Hand-over after the visit to a maker of portable vehicle chargers.

Their customers want to feed the charger from public posts and wallboxes. They need a short adapter lead: a Type 2 plug for the station at one end, a coupler for the charger's inlet at the other. They expect to sell 20,000 a year and want a factory cost of no more than €25.

**Station end.** IEC 62196-2 Type 2, single phase, 230 V, 32 A for hours on end. The socket's well is 35.5 mm deep. Some posts have a raised rim round it, up to 6 mm. The locking bolt comes down onto the plug's flat about 7 mm behind its face. Posts stand beside footpaths, so plug and hanging cable may stand out no more than 160 mm from the socket's face.

**Charger end.** The inlet is their own: a shroud, 24 mm deep, of 23.3 mm bore and 26 mm outside. A key, 2 mm wide and 1.5 high, runs up 18 mm from its floor. At its sides are two opposed catches, 30 mm across and 10° wide, in the last 3.5 mm behind its rim. Inside are three 3.5 mm pins on a 12.8 mm circle (earth, below the key, 10 mm long, the others 7.5) and three 1.5 mm signal pins, 16 mm long, on a 14.6 mm circle. These carry pilot, identity and temperature. The charger stops when the temperature line falls to 1.1 kΩ. It must do so before either live contact in the plug passes 110 °C.

**Use**
- The coupler clicks home and stays locked by itself. A gloved hand frees it with no more than 0.5 N m.
- At least 300 mm of free cable; no more than 600 g in all.
- A 200 N pull on the cable, in any direction, must not loosen it at either end.
- It lies on the ground and an 80 kg person treads on the handle.
- Rain, −25 to +40 °C, IP54 when mated. The plug's face needs a cover that can't get lost.

# The design

**What the brief comes down to**

Two interfaces are fixed, so the work lies between them: carry 32 A without overheating, keep rain from the terminations, and take a 200 N pull without loading a crimp. The worst pull is up and back at the handle's end, where it has the longest lever on the plug's joint. The fed end is the coupler, so it gets sockets set back in insulation, and the station end gets recessed pins.

**A plug that turns down**

A straight handle is simplest to mould. With the same length of grip, and the cable bent to three diameters (42 mm), it would stand out about 190 mm from the station. The limit is 160. Turning the grip down by 45° brings this to about 142 mm.

The nose shows 43 mm ahead of the handle. It bottoms in the 35.5 mm well, which leaves 7.5 mm for a raised rim of 6. The price is that there is no shoulder at 33.5 mm, where the standard's gauge looks for one. The bolt gets a pocket 5.5 mm deep in the flat, which also interrupts the surface that the gauge reads.

**Closing the wiring chamber**

Two half shells would put a long seam through the wet side of the wiring. Instead the handle is one piece with a closed chamber at the front, and a cover closes only the cable's channel behind it. That leaves three ways in:
- The pins have O-rings. In the power pins' 7.4 mm bores, on 5 mm grooves, a 1.5 mm cord is squeezed 20%.
- A 1.5 mm silicone gasket lies between nose and handle. Three feet on the nose stop it at 1.2 mm, again 20%.
- A silicone grommet seals the cable in an 18 mm hole in the bulkhead. Its 2.7 mm wall is squeezed into 2 mm.

Three 2.5 × 16 screws go down small holes in the nose's face into the handle. The gasket passes inside them, so they need no seals. The handle's bosses round them are 8 mm wide, which gives the gasket (8 − 4.1) / 2 = 1.95 mm to bear on. At 5.5 mm, enough for the thread, it would have 0.7.

The cable leaves 110 mm behind this joint and 68 mm below the upper feet's edges. A 200 N pull up and back, square to that line, has a lever of √(110² + 68²) = 129 mm. The lower screw, 38 mm from those edges, bears it alone: 200 × 129 / 38 ≈ 680 N. It has about 10 mm of full thread, or 77 mm² of polycarbonate in shear: 680 / 77 = 9 MPa. A sideways pull loads one upper screw nearly as much.

**Carrying 32 A**

The cores are 6 mm², at 32 / 6 = 5.3 A/mm². The power pins are 6 mm across, with crimp barrels of 18 mm². One turned pin in C260 brass, which takes a crimp, serves live and neutral; the cost aim favours one part number over two. But earth must meet first and part last, so its pin reaches 2 mm further forward: it ends 4 mm behind the nose's face, the others 6. That costs a second part number. The live pins still go 35.5 − 6 = 29.5 mm deep into the well, as far as pins set back 4 mm in a nose that stops at a shoulder at 33.5. If this nose gets a shoulder after all, every pin must come 2 mm forward. The pilot pins are soldered, so they are free-cutting C360. The control pilot is 4 mm shorter than the live pins. It parts first, and the station drops the load before the power contacts open.

The coupler's power sockets are phosphor bronze with four tines. A 3.2 mm throat grips the 3.5 mm pin, and a 3.7 mm relief behind it clears the pin. The tines leave about 6 mm² at their thinnest, the same as the core. The force, some 5 N a tine, is an estimate still to be tested.

A small board on the pilot pins holds the 220 Ω resistor that tells the station "32 A cable", and a one-wire identity memory. Two 10 kΩ thermistors in ceramic sleeves stand on it and touch the collars of the live pins. The charger has one temperature line, so they are wired in parallel. With both at 70 °C they read 2.2 / 2 = 1.1 kΩ. If only one pin is hot, the limit comes at about 87 °C with the other at 40 °C, or 95 °C with it at −25 °C.

**Holding the cable**

A gland nut would hold well, but it is a costly part and has to be tightened inside the grip. A stamped stainless saddle with two screws does the job for less. It closes the 14 mm jacket to 12 mm over two toothed ribs in the handle. In the plug, the earth core has the most slack, so it comes taut last.

Against a foot, four webs cross the grip in the handle and four meet them from the cover, each slotted for the cable. An end cap snaps over both shells with a 0.7 mm bead.

**A lock that shuts itself**

The inlet's catches call for something that turns aside and springs back. A blue ring with two inner lugs does this. Each lug has a 30° ramp, so pushing the coupler on turns the ring, and it returns behind the catches when the shroud meets the body's shoulder.

A torsion spring would need its own shape and hooks. Two stock compression springs, bent into curved pockets, are cheaper. Fitted, each is 23.7 mm long out of 30, and at 0.6 N/mm presses with 3.8 N at a radius of 13.6 mm: 0.1 N m for the pair. At the full 25° turn they give 0.2 N m, and at 17.8 mm they are still clear of their solid 13 mm. Wings 44.4 mm across give a glove its lever.

The pull goes from the catches into the lugs. Each has about 26 mm² at its root, so in a straight pull its 100 N makes 4 MPa. Blocks on the ring pass it on to the body's shoulder.

**Closing the coupler**

A ring of screws from the rear finds no room: between neighbouring contact bores only about 2 mm of wall is left. So a sleeve screws onto the body's M22 × 1 hub. It traps the ring, the springs and the contact holder in one move. It is then potted round the cores, and a soft shell is moulded over sleeve and cable. The coupler can't be opened again; a worn one means a new adapter. Toward the charger, an O-ring of 1.5 mm cord on the spigot seals inside the shroud. The gap is (23.3 − 21) / 2 = 1.15 mm, which squeezes the cord by 0.35 mm, or 23%. The cable can pull the spigot off centre, and at its 22.6 mm the play would be (23.3 − 22.6) / 2 = 0.35 mm: one side would lose all its squeeze. The contact bores lie too close under the groove to deepen it for a thicker cord. So the spigot has a 23 mm land on both sides of the groove, which leaves 0.15 mm of play. The price is a harder push.

**Materials and processes at 20,000 a year**

This volume pays for moulds.
- Nose, pin retainer, coupler body, holder and sleeve: glass-filled flame-retardant PA6, since they sit round hot contacts.
- Handle and cover: flame-retardant polycarbonate, for knocks.
- End cap and lock ring: unfilled flame-retardant PA6, since the cap has to flex.
- Rear shell: TPU, moulded over the finished sleeve, which stands in the tool as an insert.
- Dust cap with strap and eye: one EPDM moulding.
- Pins and sockets are turned and plated, the saddle is stamped and the gasket is die cut.

The moulds ask for draft nearly everywhere. The nose's flat has none, so a slide forms it. The sleeve's core unscrews.

Cable, O-rings, springs, thermistors and nine tapping screws are bought.

**Order of assembly**

1. Thread cap eye, end cap, handle with its grommet, gasket, sleeve, sleeve seal, lock ring and holder onto the cable. Then crimp the contacts and put on their O-rings.
2. Seat the pins in the nose, screw on the retainer, and fit and solder the board.
3. Add gasket and handle, and drive the nose screws. Fit saddle, cover, end cap and cap eye.
4. Seat the sockets and holder in the coupler body. Add the coupler seal, ring and springs, and only then the sleeve seal, which they don't pass over.
5. Screw on the sleeve, pot it and mould the shell.
6. Program the memory; test continuity, insulation and the 220 Ω.

**Check against the brief**

- Type 2 interface: missed in two places. The gauge will object to the pocket in the flat and to the absent shoulder. A shoulder would land on a raised rim, and without a pocket the bolt has nothing to hold, so we ask the buyer: must it pass the gauge or fit every post? Earth leads by 6 − 4 = 2 mm, still to be compared with the lead in the standard's sheet. Pin pattern and outline follow the standard; the fit with stations' sockets and bolts is to be tested.
- Raised rim of 6 mm: met, with 7.5.
- Stand-out of 160 mm: to be tested. To the cable's outside at the neck it is 158 + 7 − 35.5 = 129.5 mm, and the bend adds 0.29 of its radius: 142 in all at 42 mm, but 160 at about 104. If the cable hangs in a wider bend than that, the grip must turn down further.
- 32 A for hours: to be tested. The loss is estimated at 5 W, of which about 3.5 W is in the cores (1.05 m at 3.3 mΩ/m). At +40 °C the live pins may warm by only 70 − 40 = 30 K before the charger stops; if they warm more, the contacts' resistance must come down.
- Stop before 110 °C: to be tested. The reading trips by 95 °C at the pin's collar; the thermistor's lag, and how much hotter the contact is than the collar, are open. One hot pin trips later than two, the price of a single line.
- Charger inlet: met on sizes. The 23 mm lands enter the 23.3 bore, the 2.4 mm groove takes the 2 mm key, the ring's 30.6 mm bore passes the 30 mm catches, and the lugs clear them by 20.5 − 20 = 0.5 mm. Earth meets first, 10 − 1.7 = 8.3 mm before home, the live contacts at 5.8 and signals last, at 16 − 12.7 = 3.3.
- Lock: 0.2 N m from the springs against 0.5 allowed; friction is to be tested.
- Free cable: met, 434 − 88 in the grip − 10 in the shell = 336 mm, against 300.
- Mass: met, 490 g against 600.
- 200 N pull: to be tested, above all the nose screws, of which one alone may bear 680 N, the saddle's grip, the potting's bond, and the coupler when pulled sideways.
- Treading: to be tested.
- IP54 from −25 to +40 °C: to be tested, above all in two places: the gasket, which bears on 1.95 mm of the handle's bosses round the nose screws but on only 18.4 − 17.15 = 1.25 mm of its ledge along the flat, and the coupler's O-ring, which keeps 0.35 − 0.15 = 0.2 mm of squeeze on its slack side when the cable pulls the spigot off centre. How hard the coupler pushes home, and whether the shroud's rim lets the O-ring in unhurt, must be tried on the charger's inlet.
- Cover that can't get lost: tied on by the strap; the eye's hold behind its barb is to be tested.
- €25: not costed; parts, moulds and labour must be priced before release. The shared power pin, stamped saddle, stock springs and one-piece dust cap serve it.

The model below has the pocket and no shoulder; the buyer's answer is needed before the nose's mould is cut.

design.py (build123d, millimetres) builds the pieces and their assembly, and ends with product, the parts list, where each made piece names the folder of its shop programs. Its other words: bodies: what moves as one, the first standing still; joins: how the copies of a body hold; joints: a tree, each at 0 in the pose drawn; after: joints that move first; stops: copies that meet at the end of a range; springs: their two ends; cables: drawn only; order: each copy with the way it comes from, and how far; show: about six seconds of the product at work; along: threaded on before the wire is fixed; in_place: wound, tied or threaded where it sits; yearly: how many are made in a year; spec: the ratings, loads, sizes and flows of such a product; tools: tool points with their payload; harnesses: wires and cables with their ends, holds and runs, cut to length; fills: oil, gas, sand, potting or vacuum in a vessel, not drawn. Part 1 of 2:

FILE: design.py
"""Type 2 supply adapter, 32 A: angled plug with tethered dust cap, cable, and push-lock coupler."""
import functools
import math
from collections import namedtuple

from build123d import *


DRAFT, CORE_DRAFT, SHUT_OFF, FAR = 0.6, 0.55, 5, 400
CABLE_D, CABLE_PLAY = 14, 0.6
SCREW_D, SCREW_PILOT, SCREW_CLEAR, SCREW_SEAT = 2.5, 2, 2.7, 5.4

# Plug: the origin is the middle of the nose's face, z points out of it and y to the flat.
# Nose, IEC 62196-2 type 2 male: 50.7 at the face, 51.6 at 33.5, flat 18.6, bores 14.5 and 10 at mid depth; it runs on to the handle and bottoms in the socket's well, 35.5 deep
NOSE_R, NOSE_FLAT, NOSE_CORNER, NOSE_TAPER = 25.35, 18.5, 12, 0.75  # the flat has no taper, and is 0.1 under
BLOCK_LENGTH, NOSE_LENGTH, NOSE_WALL = 33.5, 47, 2.3
POWER_BORE, PILOT_BORE, BORE_DEPTH = 14.5, 10, 29
PE, N, L1, L2, L3, CP, PP = (0, 0), (16, 0), (-16, 0), (-8, -13.9), (8, -13.9), (8, 11.2), (-8, 11.2)
WELLS, WELL_D, WELL_DEPTH = [(17, 11.5), (-17, 11.5), (0, -21.4)], 5.8, 44
LOCK_POCKET, LOCK_AT, LOCK_FLOOR = (7, 10), 7.2, 13
FLOOR, PIN_SEAT, COLLAR = 31.5, 35, 2
CORING, CORING_D, CORING_END, TOP_CORING, TOP_CORING_END = [(18.2, -10.5), (-18.2, -10.5)], 4.4, 2.5, (0, 14.2), 14.5
RETAINER_SCREWS, RETAINER_T, RETAINER_TUBE, RETAINER_COLLAR = [L2, L3, (0, 9.2)], 2.5, 11, 5
CORE_SLOT, PROBES, PROBE_D, PROBE_LENGTH, PROBE_PITCH, PROBE_HOLE = 5, [(10, 0), (-10, 0)], 3, 6.9, 1.8, 0.6
BOARD_T, BOARD_SIZE, BOARD_Y, WIRE_PADS, WIRE_HOLE = 1.6, (22.6, 26), 2, [(-6, -8.5), (-9, -8.5), (-6, -5.5), (-9, -5.5)], 1.1
GATE_D, GATE_SINK = 3, 0.1
GASKET_T, GASKET_GAP, GASKET_WEB, FOOT_W, NOSE_BOSS, NOSE_PILOT = 1.5, 1.2, 3, 4, 8, 14

# Pins, IEC 62196-2: 6 and 3 across. Earth is 4 behind the face, the control pilot 10 and the others 6, as this nose goes 2 deeper than one with a shoulder
# Rows: pin, seal land, groove, groove width, collar, tail, tail length
PIN_BACK, EARTH_LEAD, CP_SHORT, GROOVE_AT, PIN_PLAY = 6, 2, 4, 3, 0.2
POWER_PIN = (6, 7.2, 5, 2, 9, 6, 10)
PILOT_PIN = (3, 4.35, 3, 1.3, 6, 1.5, 8)
BARREL_BORE, BARREL_DEPTH = 3.6, 8  # crimped on 6 mm2; barrels are drawn round, as before the crimp

# Handle. Rows: y, z, lean, radius, height of the flat, corner radius
HANDLE = [(0, -43, 0, 28.2, 21.3, 14.5), (0, -75, 0, 27.6, 20.8, 15), (-0.5, -82, 4, 26.7, 19, 16.5), (-3, -93, 13, 24.6, 17.4, 16.5),
          (-8.5, -106, 27, 22.3, 17.7, 17), (-19, -122.5, 42, 20.8, 19.6, 18.5), (-30.5, -138, 45, 21.3, 20.7, 19.5), (-43, -149.5, 45, 23.5, 23.3, 21.5)]
CROWN = 0.25
GRIP = Pos(0, *HANDLE[-1][:2]) * Rot(X=-HANDLE[-1][2])  # on the end cap's seam, z forward along the grip
FRONT_ROOM = [(0.3, -48.2, 0, 24.2, 16.6, 10), (0.3, -75, 0, 23.9, 16.3, 9.7), (0.2, -79, 0, 23.3, 15.9, 10)]
# The channel in the grip, open below. Rows: z, height of its widest line, half width, top, fullness
CHANNEL = [(-80, -0.5, 23, 16.4, 2.7), (-93, -3, 20.5, 12.2, 2.5), (-106, -8.5, 18.2, 7.4, 2.3), (-121, -18, 16.4, 0.6, 2.1), (-135, -29.5, 16.7, -7.2, 2),
           (-149, -43, 18.5, -16.4, 2), (-160, -54, 18.7, -27, 2), (-171, -65, 18.7, -38, 2)]
# Webs across the grip, in handle and cover, against being trodden on. Rows: z, height and length of the cable's slot
WEBS, WEB_SLOT, HANDLE_WEB, COVER_WEB = [(-102, -6.5, 17), (-112, -10, 19), (-122, -16, 22), (-132, -25.5, 25)], 16, 2.4, 1.6
HANDLE_ROOT, COVER_ROOT = 1.2, 0.9  # radii at the webs' roots
BULKHEAD_T, CABLE_Y, SEAL_BORE, JACKET_IN, BOSS_D, KEEL_W, KEEL_CREST, KEEL_TOP = 2.4, -5, 18, 6, 5.8, 10.6, 5.5, -16.4
TONGUE, TONGUE_END, TONGUE_PLAY, LINER_END, REAR_BORE, RIM_DRAFT = 1.8, 16, 0.2, 2.2, 36.4, 6
SADDLE_AT, SADDLE_W, SADDLE_T, SADDLE_SPAN, SADDLE_SCREW, SADDLE_GRIP, SADDLE_ANGLE = -89.5, 8, 1.5, 32, 12.5, 12, 60
TOOTH_AT, TOOTH_T, TOOTH_LAND, TOOTH_H = 2.6, 2.4, 0.8, 1
RECESS, RECESS_RIM, RECESS_END, COVER_T, COVER_PLAY = 0.8, 4.5, 7.5, 1.8, 0.12
COVER_FRONT, COVER_EDGE, COVER_KNEE, COVER_REAR = -51, -4.5, -101.5, -1.5
RIBS, RIB_FROM, RIB_PITCH, RIB_R, RIB_H = 9, 12.5, 4.6, 1.1, 0.6
COVER_SCREW, COVER_GATE = (0, -24.6, -70), (0, -59.4, -137.6)
END_CAP_T, END_CAP_WALL, BELL = 6.5, 2.4, 2.5
BARB_R, BARB_LOW, BARB_LENGTH, BEAD, BEAD_W, NECK_D, NECK_LENGTH = 22.1, 20.5, 4, 0.7, 1.2, 19.4, 5.6

# Dust cap
CUP_H, CUP_BASE, CUP_RIM, CUP_WALL, CUP_BEAD = 20.5, 27.6, 27, 1.7, 15
STRAP_W, STRAP_T, STRAP_ROOT, EYE_D, EYE_AT = 8, 2.2, 3.8, 26, 8.6

# Coupler: the origin is the middle of its face, z points out of it and y to the key groove.
# It mates with the charger's own push-lock inlet, of no standard: a shroud of 23.3 bore, 3.5 pins 10 (earth) and 7.5 long, 1.5 signal pins 16 long.
SPIGOT_R, SPIGOT_LENGTH, KEY_W, KEY_DEPTH, KEY_LENGTH = 11.3, 24, 2.4, 1.35, 18.5
SEAL_LAND, SEAL_GROOVE, SEAL_AT, SEAL_W, SEAL_CORD = 23, 21, 21.5, 2, 1.5  # greased, and squeezed 23% by the shroud; the land keeps it central
SOCKET_CIRCLE, SIGNAL_CIRCLE, TUBE_R, VOID_DEPTH, LIP = 6.4, 7.3, 4.65, 11, 1.5
SHOULDER_R, SHOULDER_T, POCKET, TRACK_R, HUB_D, BODY_LENGTH = 14.9, 2, 3.6, 11.9, 22, 38
HUB_SEAL_AT, HUB_SEAL_BORE, HOLDER_R, HOLDER_T, HOLDER_TUBE, HOLDER_PLAY = 31.2, 24.4, 10.2, 2, 4, 0.2
# Sockets: a short throat at the tines' tips grips the pin, and the relief behind it clears the pin, so the grip is the same at any depth
# The pin lifts the tines by their slit edges; with their tapered tips they spread clear of the room that the body gives them
Socket = namedtuple("Socket", "pin throat relief relief_end slit slit_length tines tip taper room nose land groove tail tail_length barrel barrel_depth")
POWER_SOCKET = Socket(3.5, 3.2, 3.7, 8.6, 0.6, 12, 5, 4.7, 6, 5.4, 17.5, 5.6, 4.2, 4.8, 10, BARREL_BORE, BARREL_DEPTH)  # four tines of 5 N
SIGNAL_SOCKET = Socket(1.5, 1.35, 1.6, 8, 0.4, 3, 2.6, 2.4, 0.1, 3.4, 11, 3.5, 2.1, 2, 11, 1.1, 4)  # two tines of 3 N
THROAT_LENGTH, RELIEF_RAMP, MOUTH = 1.5, 0.7, 0.2  # the mouth is so much wider than the pin
SOCKET_PLAY, SOCKET_SEAL_AT, SOCKET_SEAL_W = 0.2, 2.5, 1.3
RING_R, RING_BORE, RING_FRONT, RING_BACK = 17.3, 15.3, 10.8, 33.8
WING_R, WING_T, WING_TIP = 22.2, 2.6, (15, 29.5)
LUG_R, LUG_ANGLE, LUG_FRONT, LUG_BACK, LUG_POINT, LUG_RAMP, RING_TURN = 13.2, 20, 12.5, 20, 1, 30, 25
DRIVER_FROM, SPRING_FROM, SPRING_TO, RIB_TO, STOP_FROM, STOP_TO = 15, 50, 150, 185, 70, 110  # degrees
RING_PLAY = 0.2
# 0.6 N/mm, 30 free and 23.7 fitted: the pair holds the ring shut with 0.1 N m, and with 0.2 at full turn
SPRING_D, SPRING_WIRE, SPRING_COILS, SPRING_FREE, SPRING_AT = 3.2, 0.45, 29, 30, 13.6
SHELL_R, SHELL_GROOVES, SHELL_FLAT, SHELL_END = 17.2, (62, 65.3, 68.6, 71.9), 15.5, 94
SHELL_FRONT = RING_BACK + 1.2  # the mould shuts on the sleeve in this gap behind the ring
LEAD_IN, HUB_LEAD, SLEEVE_LEAD = 18, 1.2, 1  # the sleeve seal's lead-ins, ISO 3601-2
SLEEVE_TAPER, SLEEVE_END, JACKET_END, PORTS, PORT_D = 73, 83, 72, [(0, 7.6), (0, -7.6)], 3

PLUG = Pos(0, 0, 25.2) * Rot(Z=32.5) * Rot(X=96) * Rot(Z=68)
COUPLER = Pos(110.2, 19.2, 18.7) * Rot(Z=-13) * Rot(X=88.5)
CUP = Pos(50, 189.6, 1.9) * Rot(X=4) * Rot(Z=43)
STRAP_WAY = [(-11, 141.5, 15.5, 55), (5, 130, 11, 25), (22, 117, 7, -8), (37, 101.5, 5, -38), (51, 89.5, 4.4, -66), (68, 86, 4.4, -80),
             (85, 95, 4.4, -80), (97, 111, 6, -74), (98, 128, 8.5, -58), (88, 148, 13.5, -30)]  # x, y, z, twist
CABLE_WAY = [(-35, 203, 16), (-15, 230, 14), (15, 249, 13), (54, 257, 12), (95, 249, 12), (126, 224, 13), (143, 188, 14), (142, 150, 15)]

SADDLE_TOP = (SADDLE_GRIP + SADDLE_T) / 2 * math.tan(math.radians(SADDLE_ANGLE / 2))
SADDLE_FOOT = SADDLE_TOP + SADDLE_GRIP / 2 / math.tan(math.radians(SADDLE_ANGLE))
POCKET_FRONT = SPIGOT_LENGTH + SHOULDER_T
POCKET_BACK = POCKET_FRONT + POCKET
SOCKETS = [(SOCKET_CIRCLE * math.cos(a), SOCKET_CIRCLE * math.sin(a)) for a in map(math.radians, (90, 210, 330))]  # PE, L1, N
SIGNALS = [(SIGNAL_CIRCLE * math.cos(a), SIGNAL_CIRCLE * math.sin(a)) for a in map(math.radians, (30, 150, 270))]  # CP, NTC, ID
DOWN = (Align.CENTER, Align.CENTER, Align.MAX)
UP = (Align.CENTER, Align.CENTER, Align.MIN)


def slope(length, angle=DRAFT):
    return length * math.tan(math.radians(angle))


def dee(radius, flat, corner):
    """The Type 2 outline: a circle with a flat on top and rounded corners."""
    centre = Vector(math.sqrt((radius - corner) ** 2 - (flat - corner) ** 2), flat - corner)
    a, b = Vector(centre.X, flat), centre.normalized() * radius
    mid = centre + ((a + b) / 2 - centre).normalized() * corner
    left = lambda p: Vector(-p.X, p.Y)
    arcs = [(left(a), left(mid), left(b)), (left(b), (0, -radius), b), (b, mid, a)]
    return Face(Wire([Edge.make_line(a, left(a)), *(Edge.make_three_point_arc(*arc) for arc in arcs)]))


def nose_outline(depth, grow=0):
    taper = slope(depth, NOSE_TAPER)
    return Pos(0, 0, -depth) * dee(NOSE_R + taper + grow, NOSE_FLAT + grow, NOSE_CORNER + taper + grow)


def section(y, z, lean, radius, flat, corner, inset=0):
    """That outline as one smooth curve for lofting. Its flat is crowned, for draft to both sides."""
    outline, points = dee(radius - inset, flat - inset, corner - inset).edges(), []
    for angle in map(math.radians, range(145, 505, 10)):
        ray = Edge.make_line((0, 0), (50 * math.cos(angle), 50 * math.sin(angle)))
        point = min((edge.distance_to_with_closest_points(ray) for edge in outline), key=lambda hit: hit[0])[1]
        points.append(point + Vector(0, CROWN * max(math.sin(angle), 0) ** 6))
    return Pos(0, y, z) * Rot(X=-lean) * Wire(Edge.make_spline(points, periodic=True, parameters=list(range(37))))


def peg(places, d, root, tip, angle=DRAFT):
    """Drafted round bosses, or the pins that form holes: d across at z = root, narrowing to z = tip."""
    length = abs(tip - root)
    cone = Solid.make_cone(d / 2, d / 2 - slope(length, angle), length, Plane((0, 0, root), x_dir=(1, 0, 0), z_dir=(0, 0, tip - root)))
    return [Pos(x, y) * cone for x, y in places]


def turned(profile, angle=360):
    """A body of revolution about z from (radius, z) corners."""
    return Solid.revolve(Face(Wire.make_polygon([(r, 0, z) for r, z in profile])), angle, Axis.Z)


def sectors(r0, r1, front, back, start, end):
    """Two opposite ring sectors, from z = -front to -back."""
    one = turned([(r0, -front), (r1, -front), (r1, -back), (r0, -back)], end - start)
    return [Rot(Z=start + half) * one for half in (0, 180)]


# ---------------------------------------------------------------- plug
def screw_pads(width):
    """Round about each of the nose's screws, and running outward from it."""
    return [Pos(x, y) * Rot(Z=angle) * SlotCenterPoint((3, 0), (0, 0), width, mode=Mode.PRIVATE) for (x, y), angle in zip(WELLS, (45, 135, 270))]


NOSE_GATE = Pos(NOSE_R + slope(NOSE_LENGTH, NOSE_TAPER), 0, -NOSE_LENGTH) * Rot(Y=90)  # on the rear rim, z outward


def make_nose():
    with BuildPart() as nose:
        loft([nose_outline(0, -0.5), nose_outline(0.5), nose_outline(NOSE_LENGTH)], ruled=True)
        extrude(nose_outline(NOSE_LENGTH, -NOSE_WALL), NOSE_LENGTH - FLOOR, dir=(0, 0, 1), taper=NOSE_TAPER, mode=Mode.SUBTRACT)
        # Pin seats, screw towers, retainer bosses, and three broad feet that stand on the handle: they bear its bending and stop the gasket's squeeze
        add(peg([PE, N, L1], 11, -FLOOR, -PIN_SEAT) + peg([CP, PP], 8, -FLOOR, -PIN_SEAT))
        add(peg(WELLS, 8.4, -FLOOR, -NOSE_LENGTH))
        with BuildSketch(Plane.XY.offset(-NOSE_LENGTH)):
            add(screw_pads(FOOT_W))
            add(Pos(0, 0, NOSE_LENGTH) * nose_outline(NOSE_LENGTH, -0.1), mode=Mode.INTERSECT)
        extrude(amount=-GASKET_GAP)
        add(peg(RETAINER_SCREWS, 5.8, -FLOOR, -PIN_SEAT - COLLAR))
        for places, d in (([PE, N, L1, L2, L3], POWER_BORE), ([CP, PP], PILOT_BORE)):
            add(peg(places, d + slope(BORE_DEPTH), 0, -BORE_DEPTH), mode=Mode.SUBTRACT)
        for places, pin in (([PE, N, L1], POWER_PIN), ([CP, PP], PILOT_PIN)):
            r = (pin[1] + PIN_PLAY) / 2  # the seal's bore, with a lead-in for the O-ring
            bore = turned([(0, -BORE_DEPTH), (r, -BORE_DEPTH), (r, 0.8 - PIN_SEAT), (r + 0.35, -PIN_SEAT), (0, -PIN_SEAT)])
            add([Pos(x, y) * bore for x, y in places], mode=Mode.SUBTRACT)
        add(peg(WELLS, WELL_D, 0, -WELL_DEPTH, CORE_DRAFT) + peg(WELLS, SCREW_CLEAR + 0.05, -NOSE_LENGTH - GASKET_GAP, -WELL_DEPTH), mode=Mode.SUBTRACT)
        add(peg(RETAINER_SCREWS, SCREW_PILOT + 0.05, -PIN_SEAT - COLLAR, -FLOOR + 1.2), mode=Mode.SUBTRACT)
        add(peg(CORING, CORING_D, -FLOOR, -CORING_END) + peg([TOP_CORING], CORING_D - 0.6, -FLOOR, -TOP_CORING_END), mode=Mode.SUBTRACT)
        # A drill's point takes the gate off and leaves a dimple, so that no vestige rubs in the handle's collar
        add(NOSE_GATE * drilled(GATE_D, 0, -GATE_SINK), mode=Mode.SUBTRACT)
        # Pocket for the station's locking bolt, with a chamfered mouth
        for y, shrink in ((NOSE_FLAT, (-0.6, -0.6)), (NOSE_FLAT - 0.5, (0.4, 0.1)), (LOCK_FLOOR, (2.4, 0.3))):
            with BuildSketch(Plane.XZ.offset(-y)):
                with Locations((0, -LOCK_AT)):
                    RectangleRounded(LOCK_POCKET[0] - shrink[0], LOCK_POCKET[1] - shrink[1], 0.4)
        loft(ruled=True, mode=Mode.SUBTRACT)
    return nose.part


def pin_profile(sizes, short=0):
    """From the tip to the tail's end; z = 0 is the collar's front face."""
    pin, land, groove, width, collar, tail, length = sizes
    tip, floor, lead = PIN_SEAT - PIN_BACK - short, PIN_SEAT - BORE_DEPTH, pin / 8
    return [(pin / 2 - lead, tip), (pin / 2, tip - 2 * lead), (pin / 2, floor), (land / 2 - 0.2, floor), (land / 2, floor - 0.4),
            (land / 2, GROOVE_AT + width / 2), (groove / 2, GROOVE_AT + width / 2), (groove / 2, GROOVE_AT - width / 2), (land / 2, GROOVE_AT - width / 2),
            (land / 2, 0), (collar / 2, 0), (collar / 2, -COLLAR), (tail / 2, -COLLAR), (tail / 2, -COLLAR - length + 0.2), (tail / 2 - 0.2, -COLLAR - length)]


def drilled(d, mouth, bottom):
    """A drilled hole with its 118 degree point."""
    return turned([(0, mouth), (d / 2, mouth), (d / 2, bottom), (0, bottom + math.copysign(slope(d / 2, 31), bottom - mouth))])


def make_pin(sizes, short=0, barrel=False):
    profile = pin_profile(sizes, short)
    tip, end = profile[0][1], profile[-1][1]
    with BuildPart() as pin:
        add(turned([(0, tip), *profile, (0, end)]))
        if barrel:
            add(drilled(BARREL_BORE, end, end + BARREL_DEPTH), mode=Mode.SUBTRACT)
    return pin.part


def make_power_pin():
    return make_pin(POWER_PIN, barrel=True)


def make_earth_pin():
    return make_pin(POWER_PIN, -EARTH_LEAD, barrel=True)  # meets first and parts last


def make_proximity_pin():
    return make_pin(PILOT_PIN)


def make_control_pin():
    return make_pin(PILOT_PIN, CP_SHORT)  # parts first


def make_pin_retainer():
    with BuildPart() as retainer:
        with BuildSketch():
            with Locations((0, -0.9)):
                RectangleRounded(23.6, 32.2, 3)
            SlotCenterToCenter(N[0] - L1[0], 11)
        extrude(amount=-RETAINER_T)
        # Shields between the live barrels and the board, and collars that carry the board
        add(peg([N, L1], 9, -RETAINER_T, -RETAINER_TUBE) + peg([PE], 9, -RETAINER_T, -RETAINER_COLLAR) + peg([CP, PP], 4.4, -RETAINER_T, -RETAINER_COLLAR))
        # Holes for tails and thermistors. The barrels' holes are slotted, so that the retainer goes on over the crimped cores; all widen to the rear
        with BuildSketch():
            for (x, y), angle in ((N, 0), (L1, 180), (PE, 270)):
                with Locations(Pos(x, y) * Rot(Z=angle)):
                    Rectangle(20, CORE_SLOT, align=(Align.MIN, Align.CENTER))
        extrude(amount=-RETAINER_TUBE, taper=-DRAFT, mode=Mode.SUBTRACT)
        add(peg([PE, N, L1], POWER_PIN[5] + 0.5, -RETAINER_TUBE, 0) + peg([CP, PP], PILOT_PIN[5] + 0.3, -RETAINER_COLLAR, 0)
            + peg(PROBES, PROBE_D + 0.25, -RETAINER_COLLAR, 0), mode=Mode.SUBTRACT)
        with Locations(*RETAINER_SCREWS):
            Hole(SCREW_CLEAR / 2)
    return retainer.part


def make_coding_board():
    with BuildPart() as board:
        with BuildSketch():
            with Locations((0, BOARD_Y)):
                RectangleRounded(*BOARD_SIZE, 2)
            SlotCenterPoint((0, -10), PE, POWER_PIN[5] + 0.8, mode=Mode.SUBTRACT)  # astride the earth pin
            with Locations(CP, PP):
                Circle(PILOT_PIN[5] / 2 + 0.1, mode=Mode.SUBTRACT)
            with Locations(*WIRE_PADS):
                Circle(WIRE_HOLE / 2, mode=Mode.SUBTRACT)
            with Locations(*PROBES), GridLocations(0, PROBE_PITCH, 1, 2):
                Circle(PROBE_HOLE / 2, mode=Mode.SUBTRACT)
        extrude(amount=BOARD_T)
    return board.part


def make_nose_gasket():  # it passes inside the three feet
    rim, room = (Pos(0, 0, NOSE_LENGTH) * nose_outline(NOSE_LENGTH, -0.1 - inset) for inset in (0, GASKET_WEB))
    with BuildPart() as gasket:
        with BuildSketch():
            add(rim)
            add(room - screw_pads(FOOT_W + 2 * GASKET_WEB + 0.3), mode=Mode.SUBTRACT)
            add(screw_pads(FOOT_W + 0.1), mode=Mode.SUBTRACT)
        extrude(amount=GASKET_T)
    return gasket.part


@functools.cache
def hull(inset=0):
    """The handle's outer body: a straight collar, a crease, and the bend into the grip."""
    rings = [section(*row, inset) for row in HANDLE]
    return Solid.make_loft(rings[:2], ruled=True).fuse(Solid.make_loft(rings[1:]))


def box(x=(-FAR, FAR), y=(-FAR, FAR), z=(-FAR, FAR)):
    return Solid.make_box(x[1] - x[0], y[1] - y[0], z[1] - z[0], Plane((x[0], y[0], z[0])))


def underside(up, front, rear):
    """All that lies under the cover's edge raised by up, from z = front to a station on the grip."""
    corners = [Vector(0, COVER_EDGE + up, front), Vector(0, COVER_EDGE + up, COVER_KNEE - slope(up, HANDLE[-1][2] / 2)),
               *((GRIP * Pos(0, y, rear)).position for y in (COVER_REAR + up, -45)), Vector(0, -80, front)]
    side = Face(Wire.make_polygon(corners))
    for corner, radius in zip(corners, (3 + up, 12 + up, 3 * (rear > 0))):
        side = side.fillet_2d(radius, [side.vertices().sort_by_distance(corner)[0]]) if radius > 1 else side
    return Solid.extrude(Pos(-40, 0, 0) * side, (80, 0, 0))


def behind_cone(z, radius, angle=RIM_DRAFT):
    """All that lies behind a shallow cone through (radius, z): it gives a rim its draft to both sides."""
    return turned([(0, z - slope(radius, angle)), (80, z + slope(80 - radius, angle)), (80, -FAR), (0, -FAR)])


@functools.cache
def housing():
    """Handle and grip cover as one solid body."""
    groove = BARB_R - BEAD - 0.05
    recess = underside(RECESS_RIM, COVER_FRONT + 1.5, RECESS_END) & behind_cone(COVER_FRONT + 1.5, HANDLE[0][3])
    # The barb that the end cap snaps over fades out at top and bottom, so that cap and shells flex and nothing has to stretch
    with BuildPart() as barb:
        add(turned([(0, 0.5), (groove, 0.5), (groove, -BEAD_W), (BARB_R, -BEAD_W - BEAD - 0.05), (BARB_R, -BEAD_W - BEAD - 0.3), (groove - 0.1, 0.35 - BARB_LENGTH),
                    (groove - 4, -BARB_LENGTH), (0, -BARB_LENGTH)]))
        with BuildSketch():
            Ellipse(BARB_R + 0.3, BARB_LOW)
        extrude(amount=BARB_LENGTH + 1, both=True, mode=Mode.INTERSECT)
    with BuildPart() as body:
        add(hull())
        fillet(body.faces().sort_by(Axis.Z)[-1].edges(), 0.7)
        add(recess - GRIP * behind_cone(RECESS_END, HANDLE[-1][3], -RIM_DRAFT) - hull(RECESS), mode=Mode.SUBTRACT)
        add(GRIP * behind_cone(0.02, BARB_LOW), mode=Mode.SUBTRACT)
        add(GRIP * barb.part)
    return body.part


@functools.cache
def liner(end, play=0):
    """The room within the cover's inner face, as far as a station on the grip."""
    return hull(RECESS + COVER_T + play) & GRIP * box(z=(end, FAR))


BULKHEAD = Pos(0, CABLE_Y, FRONT_ROOM[-1][1])  # on its front face
BEHIND = BULKHEAD * Pos(0, 0, -BULKHEAD_T) * Rot(X=-DRAFT) * box(z=(-FAR, 0))
SADDLE = Pos(0, CABLE_Y, SADDLE_AT) * Rot(X=90)  # z points out of the underside
COVER_SEAT = Pos(*COVER_SCREW) * Rot(X=90)


@functools.cache
def handle_skin():
    # The cover's edge runs on across the rear band, which lets the grip be cored from below
    with BuildPart() as skin:
        add(housing())
        add((underside(0, COVER_FRONT, -10) & behind_cone(COVER_FRONT, HANDLE[0][3])) - liner(TONGUE_END, TONGUE_PLAY), mode=Mode.SUBTRACT)
        add(underside(-TONGUE, COVER_FRONT, -10) & BEHIND, mode=Mode.SUBTRACT)
    return skin.part


@functools.cache
def front_room():
    ledge = NOSE_LENGTH + GASKET_GAP
    with BuildPart() as room:
        add(Solid.make_loft([section(*row) for row in FRONT_ROOM], ruled=True))
        # Screw bosses, tied to the wall; the lower one widens to a keel that takes the cover's screw
        with BuildSketch(Plane.XY.offset(-ledge)):
            add(screw_pads(NOSE_BOSS))
        extrude(amount=-40, taper=-CORE_DRAFT, mode=Mode.SUBTRACT)
        with BuildSketch(Plane.XY.offset(COVER_SCREW[2] + 6)):
            SlotCenterPoint((0, -25), (0, KEEL_TOP - KEEL_CREST / 2), KEEL_CREST + 0.35)
            with Locations((0, COVER_SCREW[1])):
                RectangleRounded(KEEL_W, 5, 1.5)
        extrude(amount=-20, taper=-DRAFT, mode=Mode.SUBTRACT)
        loft([nose_outline(ledge, 0.2), nose_outline(-HANDLE[0][1], 0.33)])
        add(peg(WELLS, SCREW_PILOT + 0.1, -ledge, -ledge - NOSE_PILOT))
        add(BULKHEAD * peg([(0, 0)], SEAL_BORE, 0, -BULKHEAD_T - 1)[0] - BEHIND)
    return room.part


def arch(z, mid, half, top, fullness):
    bend = lambda v: math.copysign(abs(v) ** (2 / fullness), v)
    points = [(half * bend(math.cos(t)), mid + (top - mid) * bend(math.sin(t)), z) for t in (math.pi * k / 10 for k in range(1, 10))]
    ends, feet = [(half, mid, z), (-half, mid, z)], [(side * (half + slope(mid + 90, 1)), -90, z) for side in (1, -1)]
    curve = Edge.make_spline([ends[0], *points, ends[1]], [(-slope(1, 1), 1, 0), (-slope(1, 1), -1, 0)], scale=False)
    return Wire([curve, *Wire.make_polygon([ends[1], *feet[::-1], ends[0]], close=False).edges()])


def webs(root, way):
    """Each is root thick 20 from the cable's middle, and thins up (way 1) or down (-1) from there."""
    plates = []
    for z, y, length in WEBS:
        side = Wire.make_polygon([(-30, -way * h, k * (root / 2 - slope(20 - h, CORE_DRAFT))) for h, k in ((35, 1), (-15, 1), (-15, -1), (35, -1))])
        end = (0, -way * (length - WEB_SLOT) / 2)
        flare = [(k * (WEB_SLOT / 2 + slope(40, 2)), way * 40) for k in (1, -1)]
        slot = Face(Wire([Edge.make_three_point_arc((-WEB_SLOT / 2, end[1]), (0, -way * length / 2), (WEB_SLOT / 2, end[1])),
                          *Wire.make_polygon([(WEB_SLOT / 2, end[1]), *flare, (-WEB_SLOT / 2, end[1])], close=False).edges()]))
        plates.append(Pos(0, y, z) * (Solid.extrude(Face(side), (60, 0, 0)) - Solid.extrude(Pos(0, 0, -5) * slot, (0, 0, 10))))
    return Compound(plates)


def web_roots(room):
    """The edges along which the webs' flanks meet the curved wall of a room."""
    flanks = [face for face in room.faces().filter_by(GeomType.PLANE) if any(abs(face.center().Z - z) < HANDLE_WEB for z, _, _ in WEBS) and abs(face.normal_at().Z) > 0.99]
    return [edge for face in flanks for edge in face.edges().filter_by(GeomType.BSPLINE)]


@functools.cache
def channel():
    bosses, seat = [(SADDLE_SCREW, 0), (-SADDLE_SCREW, 0)], CABLE_D / 2
    teeth = [(seat + TOOTH_H * (abs(v) > TOOTH_LAND), side * TOOTH_AT + v) for side in (-1, 1) for v in (-TOOTH_T / 2 - 0.2, -TOOTH_LAND / 2, TOOTH_LAND / 2, TOOTH_T / 2 + 0.2)]
    with BuildPart() as cradle:
        add(peg(bosses, BOSS_D + 0.2, -25, 0))
        with BuildSketch(Plane.XY.offset(-25)):
            with Locations((0, TOOTH_AT), (0, -TOOTH_AT)):
                Rectangle(2 * SADDLE_SCREW, TOOTH_T)
            with Locations(*bosses):  # gussets lead the cable's pull into the bulkhead
                Rectangle(2.2, 10, align=(Align.CENTER, Align.MIN))
        extrude(amount=25, taper=DRAFT)
        # The two ribs end in teeth, onto which the saddle presses the jacket
        add(Pos(0, 0, seat - SADDLE_GRIP / 2) * Rot(X=90) * turned([(0, teeth[0][1]), *teeth, (0, teeth[-1][1])]), mode=Mode.SUBTRACT)
        add(peg(bosses, SCREW_PILOT + 0.1, 0, -12), mode=Mode.SUBTRACT)
    with BuildPart() as room:
        add(Solid.make_loft([arch(*row) for row in CHANNEL]) & BEHIND)
        add(SADDLE * cradle.part, mode=Mode.SUBTRACT)
        add(webs(HANDLE_WEB, -1) - underside(-TONGUE, COVER_FRONT, -10), mode=Mode.SUBTRACT)
        fillet(web_roots(room), HANDLE_ROOT)
    return room.part


def cover_boss(play=0):
    return COVER_SEAT * turned([(0, -1.2), (3.8 + play, -1.2), (3.8 + play + slope(31.2, 1), 30), (0, 30)])


def cover_screw_seat():
    return cover_boss(0.15) + COVER_SEAT * peg([(0, 0)], SCREW_PILOT + 0.05, -1.2, -7.1)[0]


def make_handle():
    with BuildPart() as handle:
        add(handle_skin())
        for room in (front_room(), channel(), cover_screw_seat()):
            add(room, mode=Mode.SUBTRACT)
    return handle.part


def rib(k):
    """The k-th grip rib from the rear; they fan out toward the outside of the bend."""
    fan = (k / (RIBS - 1)) ** 2
    plane = Plane(GRIP * Pos(0, -6 - 3 * fan, RIB_FROM + k * RIB_PITCH) * Rot(X=17 * fan))
    points = []
    for way in (plane.x_dir, -plane.y_dir, -plane.x_dir):
        point, normal = max(hull(RECESS).find_intersection_points(Axis(plane.origin, way)), key=lambda hit: (hit[0] - plane.origin).dot(way))
        points.append(point - normal * (RIB_R - RIB_H))
    arc = Edge.make_three_point_arc(*points)
    bead = Solid.sweep(Face(Wire.make_circle(RIB_R, Plane(arc @ 0, x_dir=(arc.arc_center - arc @ 0), z_dir=arc % 0))), arc)
    return [bead, *(Solid.make_sphere(RIB_R + 0.1, Plane(end, z_dir=plane.z_dir)) for end in points[::2])]


def cover_outline():
    return underside(-COVER_PLAY, COVER_FRONT, -10) & behind_cone(COVER_FRONT - 0.35, HANDLE[0][3] - RECESS - COVER_T, -RIM_DRAFT)


@functools.cache
def cover_skin():
    with BuildPart() as skin:
        add(housing())
        add(cover_outline(), mode=Mode.INTERSECT)
        for k in range(RIBS):
            add(rib(k))
        # A land for the gate on the rim's corner, where the end cap stands clear of it
        with BuildSketch(Plane(COVER_GATE)):
            Polygon((0, 0), (-15, slope(15, 1)), (-15, -2), (15, -2), (15, slope(15, 1)), align=None)
        extrude(amount=2, both=True, mode=Mode.SUBTRACT)
    return skin.part


@functools.cache
def cover_room():
    with BuildPart() as room:
        add(liner(LINER_END))
        add(GRIP * turned([(0, LINER_END), (REAR_BORE / 2, LINER_END), (REAR_BORE / 2 + 0.3, -BARB_LENGTH), (0, -BARB_LENGTH)]))
        add(cover_boss(), mode=Mode.SUBTRACT)
        add(webs(COVER_WEB, 1) & underside(-TONGUE - TONGUE_PLAY, COVER_FRONT, -10), mode=Mode.SUBTRACT)
        fillet(web_roots(room), COVER_ROOT)
    return room.part


def cover_screw_hole():
    return COVER_SEAT * turned([(0, -1.2), (SCREW_CLEAR / 2, -1.2), (SCREW_CLEAR / 2, 0), (SCREW_SEAT / 2, 0), (SCREW_SEAT / 2 + slope(30), 30), (0, 30)])


def make_grip_cover():
    with BuildPart() as cover:
        add(cover_skin())
        add(cover_room(), mode=Mode.SUBTRACT)
        add(cover_screw_hole(), mode=Mode.SUBTRACT)
    return cover.part


def make_cable_seal():  # a grommet that is squeezed in the bulkhead
    inner, waist = CABLE_D / 2 - 0.3, SEAL_BORE / 2 + 0.4
    with BuildPart() as seal:
        add(turned([(inner, 2.5), (waist + 1, 2.5), (waist + 1.4, 2), (waist + 1.4, 0), (waist, 0), (waist, -BULKHEAD_T - 0.1), (waist + 0.5, -BULKHEAD_T - 0.1),
                    (waist + 0.5, -BULKHEAD_T - 0.7), (inner + 1.4, -BULKHEAD_T - 2.8), (inner, -BULKHEAD_T - 2.8)]))
    return seal.part


def make_cable_saddle():
    half = [(SADDLE_TOP, SADDLE_GRIP / 2), (SADDLE_FOOT, 0), (SADDLE_SPAN / 2, 0)]
    with BuildPart() as saddle:
        with BuildSketch(Plane.XZ):
            with BuildLine():
                FilletPolyline(*[(side * x, z + SADDLE_T / 2) for side in (-1, 1) for x, z in half[::side]], radius=1.5 * SADDLE_T)
            trace(line_width=SADDLE_T)
        extrude(amount=SADDLE_W / 2, both=True)
        with Locations((SADDLE_SCREW, 0), (-SADDLE_SCREW, 0)):
            Hole(SCREW_CLEAR / 2)
    return saddle.part


def make_end_cap():
    radius, neck, floor, back = HANDLE[-1][3], NECK_D / 2, END_CAP_WALL - END_CAP_T, -END_CAP_T - NECK_LENGTH
    bore, bead, skirt = (CABLE_D + CABLE_PLAY) / 2, BARB_R - BEAD, BARB_R + 0.15
    with BuildPart() as cap:
        add(peg([(0, 0)], 2 * radius, 0, -END_CAP_T, 1))
        fillet(cap.faces().sort_by(Axis.Z)[0].edges(), 1.2)
        # A neck, bell-mouthed at both ends, carries the strap's eye; the skirt's bead holds handle and cover together,
        # and its 45 degree catch lets it off the core and be prised off
        add(turned([(0, -END_CAP_T), (neck, -END_CAP_T), (neck, back + 1.6), (neck + 0.7, back + 1.5), (neck + 0.7, back + 1), (neck, back), (0, back)]))
        add(turned([(0, 0), (skirt, 0), (bead + 0.05, -0.7), (bead, 0.02 - BEAD_W), (skirt, bead - skirt + 0.02 - BEAD_W), (skirt - 0.1, floor),
                    (bore + 1, floor), (bore, floor - BELL), (bore + 0.1, back + 3), (bore + 1, back), (0, back)]), mode=Mode.SUBTRACT)
    return cap.part


EYE = CUP.inverse() * PLUG * GRIP * Pos(0, 0, -EYE_AT)


def strap_planes(count=25):
    """Planes across the strap from the eye to the cup, x along its width."""
    # The strap is moulded in the curve in which it lies, not straight
    way = [(CUP.inverse() * Pos(x, y, z)).position for x, y, z, _ in STRAP_WAY]
    eye = Plane(EYE)
    out = eye.to_local_coords(way[0])
    out = (eye.x_dir * out.X + eye.y_dir * out.Y).normalized()
    root = Vector(0, -CUP_RIM + CUP_WALL / 2, CUP_H - 2.5)
    points = [eye.origin + out * (EYE_D / 2 - 2), eye.origin + out * HANDLE[-1][3], *way, root + Vector(0, -9, -0.1), root]
    twists = [80, 75, *(row[3] for row in STRAP_WAY), -4, 0]
    path = Edge.make_spline(points, [out, Vector(0, 1, 0)], scale=False)
    at = [0, *(path.param_at_point(p) for p in points[1:-1]), 1]
    planes = []
    for t in (k / (count - 1) for k in range(count)):
        i = max(j for j in range(len(at) - 1) if at[j] <= t)
        twist = twists[i] + (twists[i + 1] - twists[i]) * (t - at[i]) / (at[i + 1] - at[i])
        planes.append(Plane(path @ t, x_dir=Vector(0, 0, 1).cross(path % t), z_dir=path % t) * Rot(Z=twist))
    return [Plane(p) for p in planes]


def make_dust_cap():
    outline = lambda radius, z: Pos(0, 0, z) * dee(radius, radius - NOSE_R + NOSE_FLAT, radius - NOSE_R + NOSE_CORNER)
    inner = CUP_RIM - CUP_WALL
    with BuildPart() as cap:
        loft([outline(CUP_BASE - 1, 0), outline(CUP_BASE, 1.2), outline(CUP_RIM, CUP_H - 0.4), outline(CUP_RIM - 0.4, CUP_H)], ruled=True)
        *along, root = strap_planes()  # the strap thickens into the cup
        add(Solid.make_loft([*(Wire.make_rect(STRAP_W, STRAP_T, plane) for plane in along), Wire.make_rect(STRAP_W, STRAP_ROOT, root)]))
        with Locations(EYE):
            Cylinder(EYE_D / 2, STRAP_T + 1.4)
            Cylinder(NECK_D / 2 - 0.3, STRAP_T + 1.4, mode=Mode.SUBTRACT)
        # The rim leads the nose in, and the bead grips it
        loft([outline(inner + grow, z) for grow, z in ((0.2, 2), (0.1, CUP_BEAD - 1), (-0.6, CUP_BEAD), (0, CUP_BEAD + 1), (0.1, CUP_H - 1.6), (0.8, CUP_H))], ruled=True, mode=Mode.SUBTRACT)
    return cap.part


# ---------------------------------------------------------------- coupler
def make_coupler_body():
    front, back, collar = SEAL_W / 2 - SEAL_AT, -SEAL_W / 2 - SEAL_AT, SEAL_W / 2 - HUB_SEAL_AT
    with BuildPart() as body:
        # Shoulder and spring ribs, with flats that let the ring's lugs pass and notches that stop its turn
        with Locations((0, 0, -SPIGOT_LENGTH)):
            Cylinder(SHOULDER_R, SHOULDER_T, align=DOWN)
        add(sectors(HUB_D / 2, SHOULDER_R, POCKET_FRONT, POCKET_BACK, SPRING_TO, RIB_TO))
        add(sectors(LUG_R, RING_R, SPIGOT_LENGTH, POCKET_FRONT, STOP_FROM, STOP_TO), mode=Mode.SUBTRACT)
        with BuildSketch():
            Polygon(*[(side * (LUG_R - 0.25 - slope(abs(y), 1)), side * y) for side in (1, -1) for y in (-RING_R, 0, RING_R)], align=None)
        extrude(amount=-BODY_LENGTH, mode=Mode.INTERSECT)
        # Spigot with its seal groove, then the springs' track, the seat of the sleeve's seal and the threaded hub
        add(turned([(0, 0), (SPIGOT_R, 0), (SPIGOT_R, front + 1.5), (SEAL_LAND / 2, front + 1), (SEAL_LAND / 2, front + 0.02), (SEAL_GROOVE / 2, front),
                    (SEAL_GROOVE / 2, back), (SEAL_LAND / 2, back - 0.02), (SEAL_LAND / 2, -POCKET_FRONT),
                    (TRACK_R, -POCKET_FRONT), (TRACK_R, collar + 0.02), (HUB_D / 2, collar), (HUB_D / 2, HUB_LEAD - BODY_LENGTH),
                    (HUB_D / 2 - slope(HUB_LEAD, LEAD_IN), -BODY_LENGTH), (0, -BODY_LENGTH)]))
        fillet(body.faces().sort_by(Axis.Z)[-1].edges(), 0.4)
        fillet(body.edges().filter_by(GeomType.CIRCLE).filter_by_position(Axis.Z, -BODY_LENGTH, HUB_LEAD - BODY_LENGTH), 0.3)  # the lead-in's edges
        with BuildSketch():
            with Locations((0, SPIGOT_R + 1 - KEY_DEPTH)):
                RectangleRounded(KEY_W, 2, 0.5)
            with Locations((0, SPIGOT_R)):
                Rectangle(KEY_W, 1)
        extrude(amount=-KEY_LENGTH, mode=Mode.SUBTRACT)
        # The three-armed void between the socket tubes
        for depth in (0, VOID_DEPTH):
            with BuildSketch(Plane.XY.offset(-depth)) as void:
                Circle(SPIGOT_R - 1.35 - slope(depth))
                with Locations(*SOCKETS):
                    Circle(TUBE_R + slope(depth), mode=Mode.SUBTRACT)
                with Locations((8, -8), (-8, -8)):
                    Rectangle(10 + 2 * slope(depth), 8, mode=Mode.SUBTRACT)
                fillet(void.vertices(), 0.6 - slope(depth))
        loft(ruled=True, mode=Mode.SUBTRACT)
        for places, socket, face, entry in ((SOCKETS, POWER_SOCKET, 0, 2.35), (SIGNALS, SIGNAL_SOCKET, VOID_DEPTH, 1.25)):
            hole, room, seat, step = socket.pin / 2 + 0.15, socket.room / 2, socket.land / 2 + 0.08, face + LIP + socket.nose
            bore = turned([(0, -face), (entry, -face), (hole, hole - entry - face), (hole, -face - LIP), (room, -face - LIP), (room + slope(socket.nose, 0.5), -step),
                           (seat, -step - seat + room), (seat + slope(BODY_LENGTH - step, 0.5), -BODY_LENGTH), (0, -BODY_LENGTH)])
            add([Pos(x, y) * bore for x, y in places], mode=Mode.SUBTRACT)
        add(peg([(0, 0)], 3.8, -BODY_LENGTH, -VOID_DEPTH - LIP), mode=Mode.SUBTRACT)  # coring
    return body.part


def socket_profile(s, length):
    """From the mouth to the tail's end; z = 0 is the shoulder that stands on the holder."""
    tines, land, tail = s.tines / 2, s.land / 2, s.tail / 2
    return [(s.tip / 2, length), (tines, length - s.taper), (tines, length - s.nose), (land, length - s.nose - land + tines), (land, 0), (tail, 0), (tail, 0.1 - s.tail_length), (tail - 0.1, -s.tail_length)]


def socket_seal_at(s, length):
    return length - s.nose - SOCKET_SEAL_AT


POWER_LENGTH, SIGNAL_LENGTH = BODY_LENGTH - LIP - SOCKET_PLAY, BODY_LENGTH - VOID_DEPTH - LIP - HOLDER_TUBE - SOCKET_PLAY


def make_socket(s, length):
    mouth, groove = (s.pin + MOUTH) / 2, socket_seal_at(s, length)
    with BuildPart() as socket:
        add(turned([(0, length), *socket_profile(s, length), (0, -s.tail_length)]))
        add([drilled(s.throat, length, length - s.slit_length - 1), drilled(s.barrel, -s.tail_length, s.barrel_depth - s.tail_length)], mode=Mode.SUBTRACT)
        add(turned([(0, length), (mouth, length), (0, length - mouth)]), mode=Mode.SUBTRACT)
        # An O-ring in this groove keeps the potting from the tines, and water from the cores
        add(turned([(r, groove + side * SOCKET_SEAL_W / 2) for r, side in ((s.groove / 2, 1), (s.land, 1), (s.land, -1), (s.groove / 2, -1))]), mode=Mode.SUBTRACT)
        with Locations((0, 0, length)):
            Box(s.slit, s.land, s.slit_length, align=DOWN, mode=Mode.SUBTRACT)
    return socket.part


def relief_profile(s):
    """The bored relief; z = 0 is the mouth."""
    return [(s.throat / 2, -THROAT_LENGTH), (s.relief / 2, -THROAT_LENGTH - RELIEF_RAMP), (s.relief / 2, -s.relief_end), (s.throat / 2, -s.relief_end)]


def make_power_socket():
    s = POWER_SOCKET
    with BuildPart() as socket:
        add(make_socket(s, POWER_LENGTH))
        with Locations((0, 0, POWER_LENGTH)):
            add(turned([(0, -THROAT_LENGTH), *relief_profile(s), (0, -s.relief_end)]), mode=Mode.SUBTRACT)
            Box(s.land, s.slit, s.slit_length, align=DOWN, mode=Mode.SUBTRACT)
    return socket.part


def make_signal_socket():  # its relief is a window, milled across
    s = SIGNAL_SOCKET
    with BuildPart() as socket:
        add(make_socket(s, SIGNAL_LENGTH))
        with BuildSketch(Plane.XZ):
            with Locations((0, SIGNAL_LENGTH - (THROAT_LENGTH + s.relief_end) / 2)):
                SlotOverall(s.relief_end - THROAT_LENGTH, s.relief, rotation=90)
        extrude(amount=s.land, both=True, mode=Mode.SUBTRACT)
    return socket.part


def make_contact_holder():
    with BuildPart() as holder:
        Cylinder(HOLDER_R, HOLDER_T, align=DOWN)
        # Tubes round the signal tails and barriers between the power tails lengthen the creepage
        add(peg(SIGNALS, SIGNAL_SOCKET.land + 0.25, 0, HOLDER_TUBE) + peg(SIGNALS, SIGNAL_SOCKET.land + 0.5, -HOLDER_T, -HOLDER_T - HOLDER_TUBE + 1))
        with BuildSketch(Plane.XY.offset(-HOLDER_T)):
            with PolarLocations(2.7, 3, 30):
                Rectangle(6, 1.2)
        extrude(amount=1 - HOLDER_TUBE, taper=DRAFT)
        add(peg(SOCKETS, POWER_SOCKET.tail + 0.3, -HOLDER_T, 0) + peg(SIGNALS, SIGNAL_SOCKET.tail + 0.35, 1 - HOLDER_T - HOLDER_TUBE, HOLDER_TUBE, 0.5), mode=Mode.SUBTRACT)
    return holder.part


def arrow(length, shaft, head, tip):
    """An arrow from the origin along y."""
    half = [(shaft / 2, 0), (shaft / 2, length - tip), (head / 2, length - tip)]
    return Face(Wire.make_polygon([*half, (0, length), *((-x, y) for x, y in half[::-1])]))


def make_lock_ring():
    front, back, bore = -RING_FRONT, -RING_BACK, RING_BORE
    with BuildPart() as ring:
        add(turned([(bore + 0.15, front), (RING_R, front), (RING_R, back), (bore + 0.1, back), (bore, -POCKET_FRONT)]))
        fillet(ring.faces().sort_by(Axis.Z)[-1].edges(), 0.7)
        with BuildSketch(Plane.XZ) as wing:
            Polygon((RING_R - 1, front - 0.9), (RING_R - 1, back + 1), (WING_R, -WING_TIP[1]), (WING_R, -WING_TIP[0]), align=None)
            fillet(wing.vertices().group_by(Axis.X)[-1], 1.2)
            mirror(about=Plane.YZ)
        extrude(amount=WING_T / 2, both=True)
        # Bayonet lugs: wedges that the inlet's catches turn aside. Behind each is a relief for the core that forms its catch
        relief = turned([(LUG_R, -LUG_BACK), (bore + 0.12, -LUG_BACK), (bore + 0.3, back), (LUG_R, back)], LUG_ANGLE)
        lug = turned([(LUG_R, -LUG_BACK), (LUG_R, -LUG_FRONT - 1), (bore + 0.5, -LUG_FRONT), (bore + 0.5, -LUG_BACK)], LUG_ANGLE)
        lug -= Rot(Z=LUG_ANGLE / 2) * Pos(0, slope(LUG_R, LUG_ANGLE / 2) - LUG_POINT, -LUG_FRONT) * Rot(X=-LUG_RAMP) * box(y=(-FAR, 0))
        for half in (0, 180):
            add(Rot(Z=half - LUG_ANGLE / 2) * lug)
            add(Rot(Z=half - LUG_ANGLE / 2) * relief, mode=Mode.SUBTRACT)
        # Blocks behind the body's shoulder take the pull and drive the springs; tabs in its notches meet the stops
        add(sectors(TRACK_R + RING_PLAY, bore + 0.5, POCKET_FRONT + RING_PLAY, POCKET_BACK - RING_PLAY, DRIVER_FROM, SPRING_FROM))
        add(sectors(LUG_R + RING_PLAY, bore + 0.5, SPIGOT_LENGTH + RING_PLAY, POCKET_FRONT + RING_PLAY, STOP_FROM, STOP_TO - RING_TURN))
        # Raised arrows: push, and turn to release
        with BuildPart(mode=Mode.PRIVATE) as marks:
            with BuildSketch(Plane.XZ):
                add([Pos(0, -22) * arrow(7.5, 1.6, 4.2, 3.5), Pos(4.5, -26) * Rot(Z=90) * arrow(9.5, 1.6, 4.2, 3.5)])
                with Locations((0, -20.5)):
                    Rectangle(13, 1.4)
                with Locations((3.7, -28.5)):
                    Rectangle(1.6, 5)
            extrude(amount=-RING_R - 1)
            add(turned([(RING_R - 0.5, front), (RING_R + 0.35, front), (RING_R + 0.35, back), (RING_R - 0.5, back)]), mode=Mode.INTERSECT)
        add(marks.part)
    return ring.part


def make_ring_spring():  # a straight stock spring, as it lies bent in its pocket
    with BuildPart() as spring:
        with BuildSketch(Plane.XZ):
            with Locations((SPRING_AT, 0)):
                Circle(SPRING_D / 2)
                Circle(SPRING_D / 2 - SPRING_WIRE, mode=Mode.SUBTRACT)
        revolve(revolution_arc=SPRING_TO - SPRING_FROM)
    return spring.part


@functools.cache
def sleeve_outside():
    with BuildPart() as sleeve:
        flange = RING_BORE - 0.2
        add(turned([(0, -POCKET_BACK), (flange, -POCKET_BACK), (flange - 0.05, -SHELL_FRONT), (13.2, -SHELL_FRONT), (12.4, -SLEEVE_TAPER), (8.8, -SLEEVE_END + 2), (8.7, -SLEEVE_END), (0, -SLEEVE_END)]))
        add(peg([(x * 12.4, 0) for x in (1, -1)], 3.6, -SHELL_FRONT, -68))  # ribs key the shell
    return sleeve.part

def sleeve_bore():
    seat, neck = -BODY_LENGTH - HOLDER_T - HOLDER_PLAY, (CABLE_D + CABLE_PLAY) / 2  # only the flange bottoms
    seal, step = HUB_SEAL_BORE / 2, -HUB_SEAL_AT - SEAL_W / 2
    return turned([(0, -POCKET_BACK), (seal + slope(SLEEVE_LEAD, LEAD_IN), -POCKET_BACK), (seal, -POCKET_BACK - SLEEVE_LEAD), (seal, step), (HUB_D / 2, step),
                   (HUB_D / 2, -BODY_LENGTH - 0.6), (HUB_D / 2 - 0.55, -BODY_LENGTH - 0.6), (HUB_D / 2 - 0.6, seat),
                   (9.6, seat), (9.25, -SLEEVE_TAPER), (neck + slope(5, SHUT_OFF), -SLEEVE_END + 5), (neck, -SLEEVE_END), (0, -SLEEVE_END)])


def sleeve_ports():  # potting goes in beside the cable by one, and the air out by the other
    return peg(PORTS, PORT_D, -SLEEVE_END - 1, 1 - SLEEVE_TAPER)


def make_inner_sleeve():
    with BuildPart() as sleeve:
        add(sleeve_outside())
        add([sleeve_bore(), *sleeve_ports()], mode=Mode.SUBTRACT)
    return sleeve.part


@functools.cache
def shell_outside():
    waist = SHELL_R - 0.4
    grooves = [p for z in SHELL_GROOVES for p in ((waist, 0.6 - z), (waist - 0.8, 0.35 - z), (waist - 0.8, -0.35 - z), (waist, -0.6 - z))]
    with BuildPart() as shell:
        add(turned([(0, -SHELL_FRONT), (SHELL_R - 0.4, -SHELL_FRONT), (SHELL_R, -SHELL_FRONT - 0.4), *grooves, (waist, -74), (10.2, -85), (9, -85.5), (9, 4.2 - SHELL_END),
                    (11, 4 - SHELL_END), (11, 0.6 - SHELL_END), (10.4, -SHELL_END), (0, -SHELL_END)]))
        # Thumb flat that ramps out, with the arrow that marks the key
        with BuildSketch(Plane.YZ):
            Polygon((SHELL_FLAT, -SHELL_FRONT), (SHELL_FLAT, -53), (SHELL_R + 0.2, -60), (SHELL_R + 0.2, -SHELL_FRONT), align=None)
        extrude(amount=SHELL_R, both=True, mode=Mode.SUBTRACT)
        with BuildSketch(Plane.XZ.offset(-SHELL_FLAT)):
            add(Pos(0, -49) * arrow(11.5, 4.4, 8.2, 6))
        extrude(amount=-0.6)
    return shell.part


def make_rear_shell():
    with BuildPart() as shell:
        add(shell_outside())
        add(sleeve_outside(), mode=Mode.SUBTRACT)
        Cylinder(CABLE_D / 2, SHELL_END, align=DOWN, mode=Mode.SUBTRACT)
    return shell.part


# ---------------------------------------------------------------- bought
def make_screw(length):
    with BuildPart() as screw:
        add(turned([(0, -length), (0.25, -length), (SCREW_D / 2, 2 - length), (SCREW_D / 2, 0), (2.4, 0), (2.4, 1.2), (1.65, 2.05), (0, 2.05)]))
        with BuildSketch(Plane.XY.offset(2.05)):
            Rectangle(2.6, 0.6)
            Rectangle(0.6, 2.6)
        extrude(amount=-1.3, mode=Mode.SUBTRACT)
    return screw.part


def make_thermistor():  # it stands on the board and lies against a live pin's collar
    with BuildPart() as probe:
        Cylinder(PROBE_D / 2, PROBE_LENGTH, align=UP)
        with GridLocations(0, PROBE_PITCH, 1, 2):
            Cylinder(0.2, BOARD_T + 0.6, align=DOWN)
    return probe.part


def make_o_ring(bore, cord):
    with BuildPart() as ring:
        Torus((bore + cord) / 2, cord / 2)
    return ring.part


FLIP = Rot(Y=180)
RETAINER_BACK, BOARD_FRONT = PIN_SEAT + COLLAR + RETAINER_T, PIN_SEAT + COLLAR + RETAINER_COLLAR
SPRINGS = [COUPLER * Rot(Z=half + SPRING_FROM) * Pos(0, 0, -POCKET_FRONT - (POCKET + RING_PLAY) / 2) for half in (0, 180)]
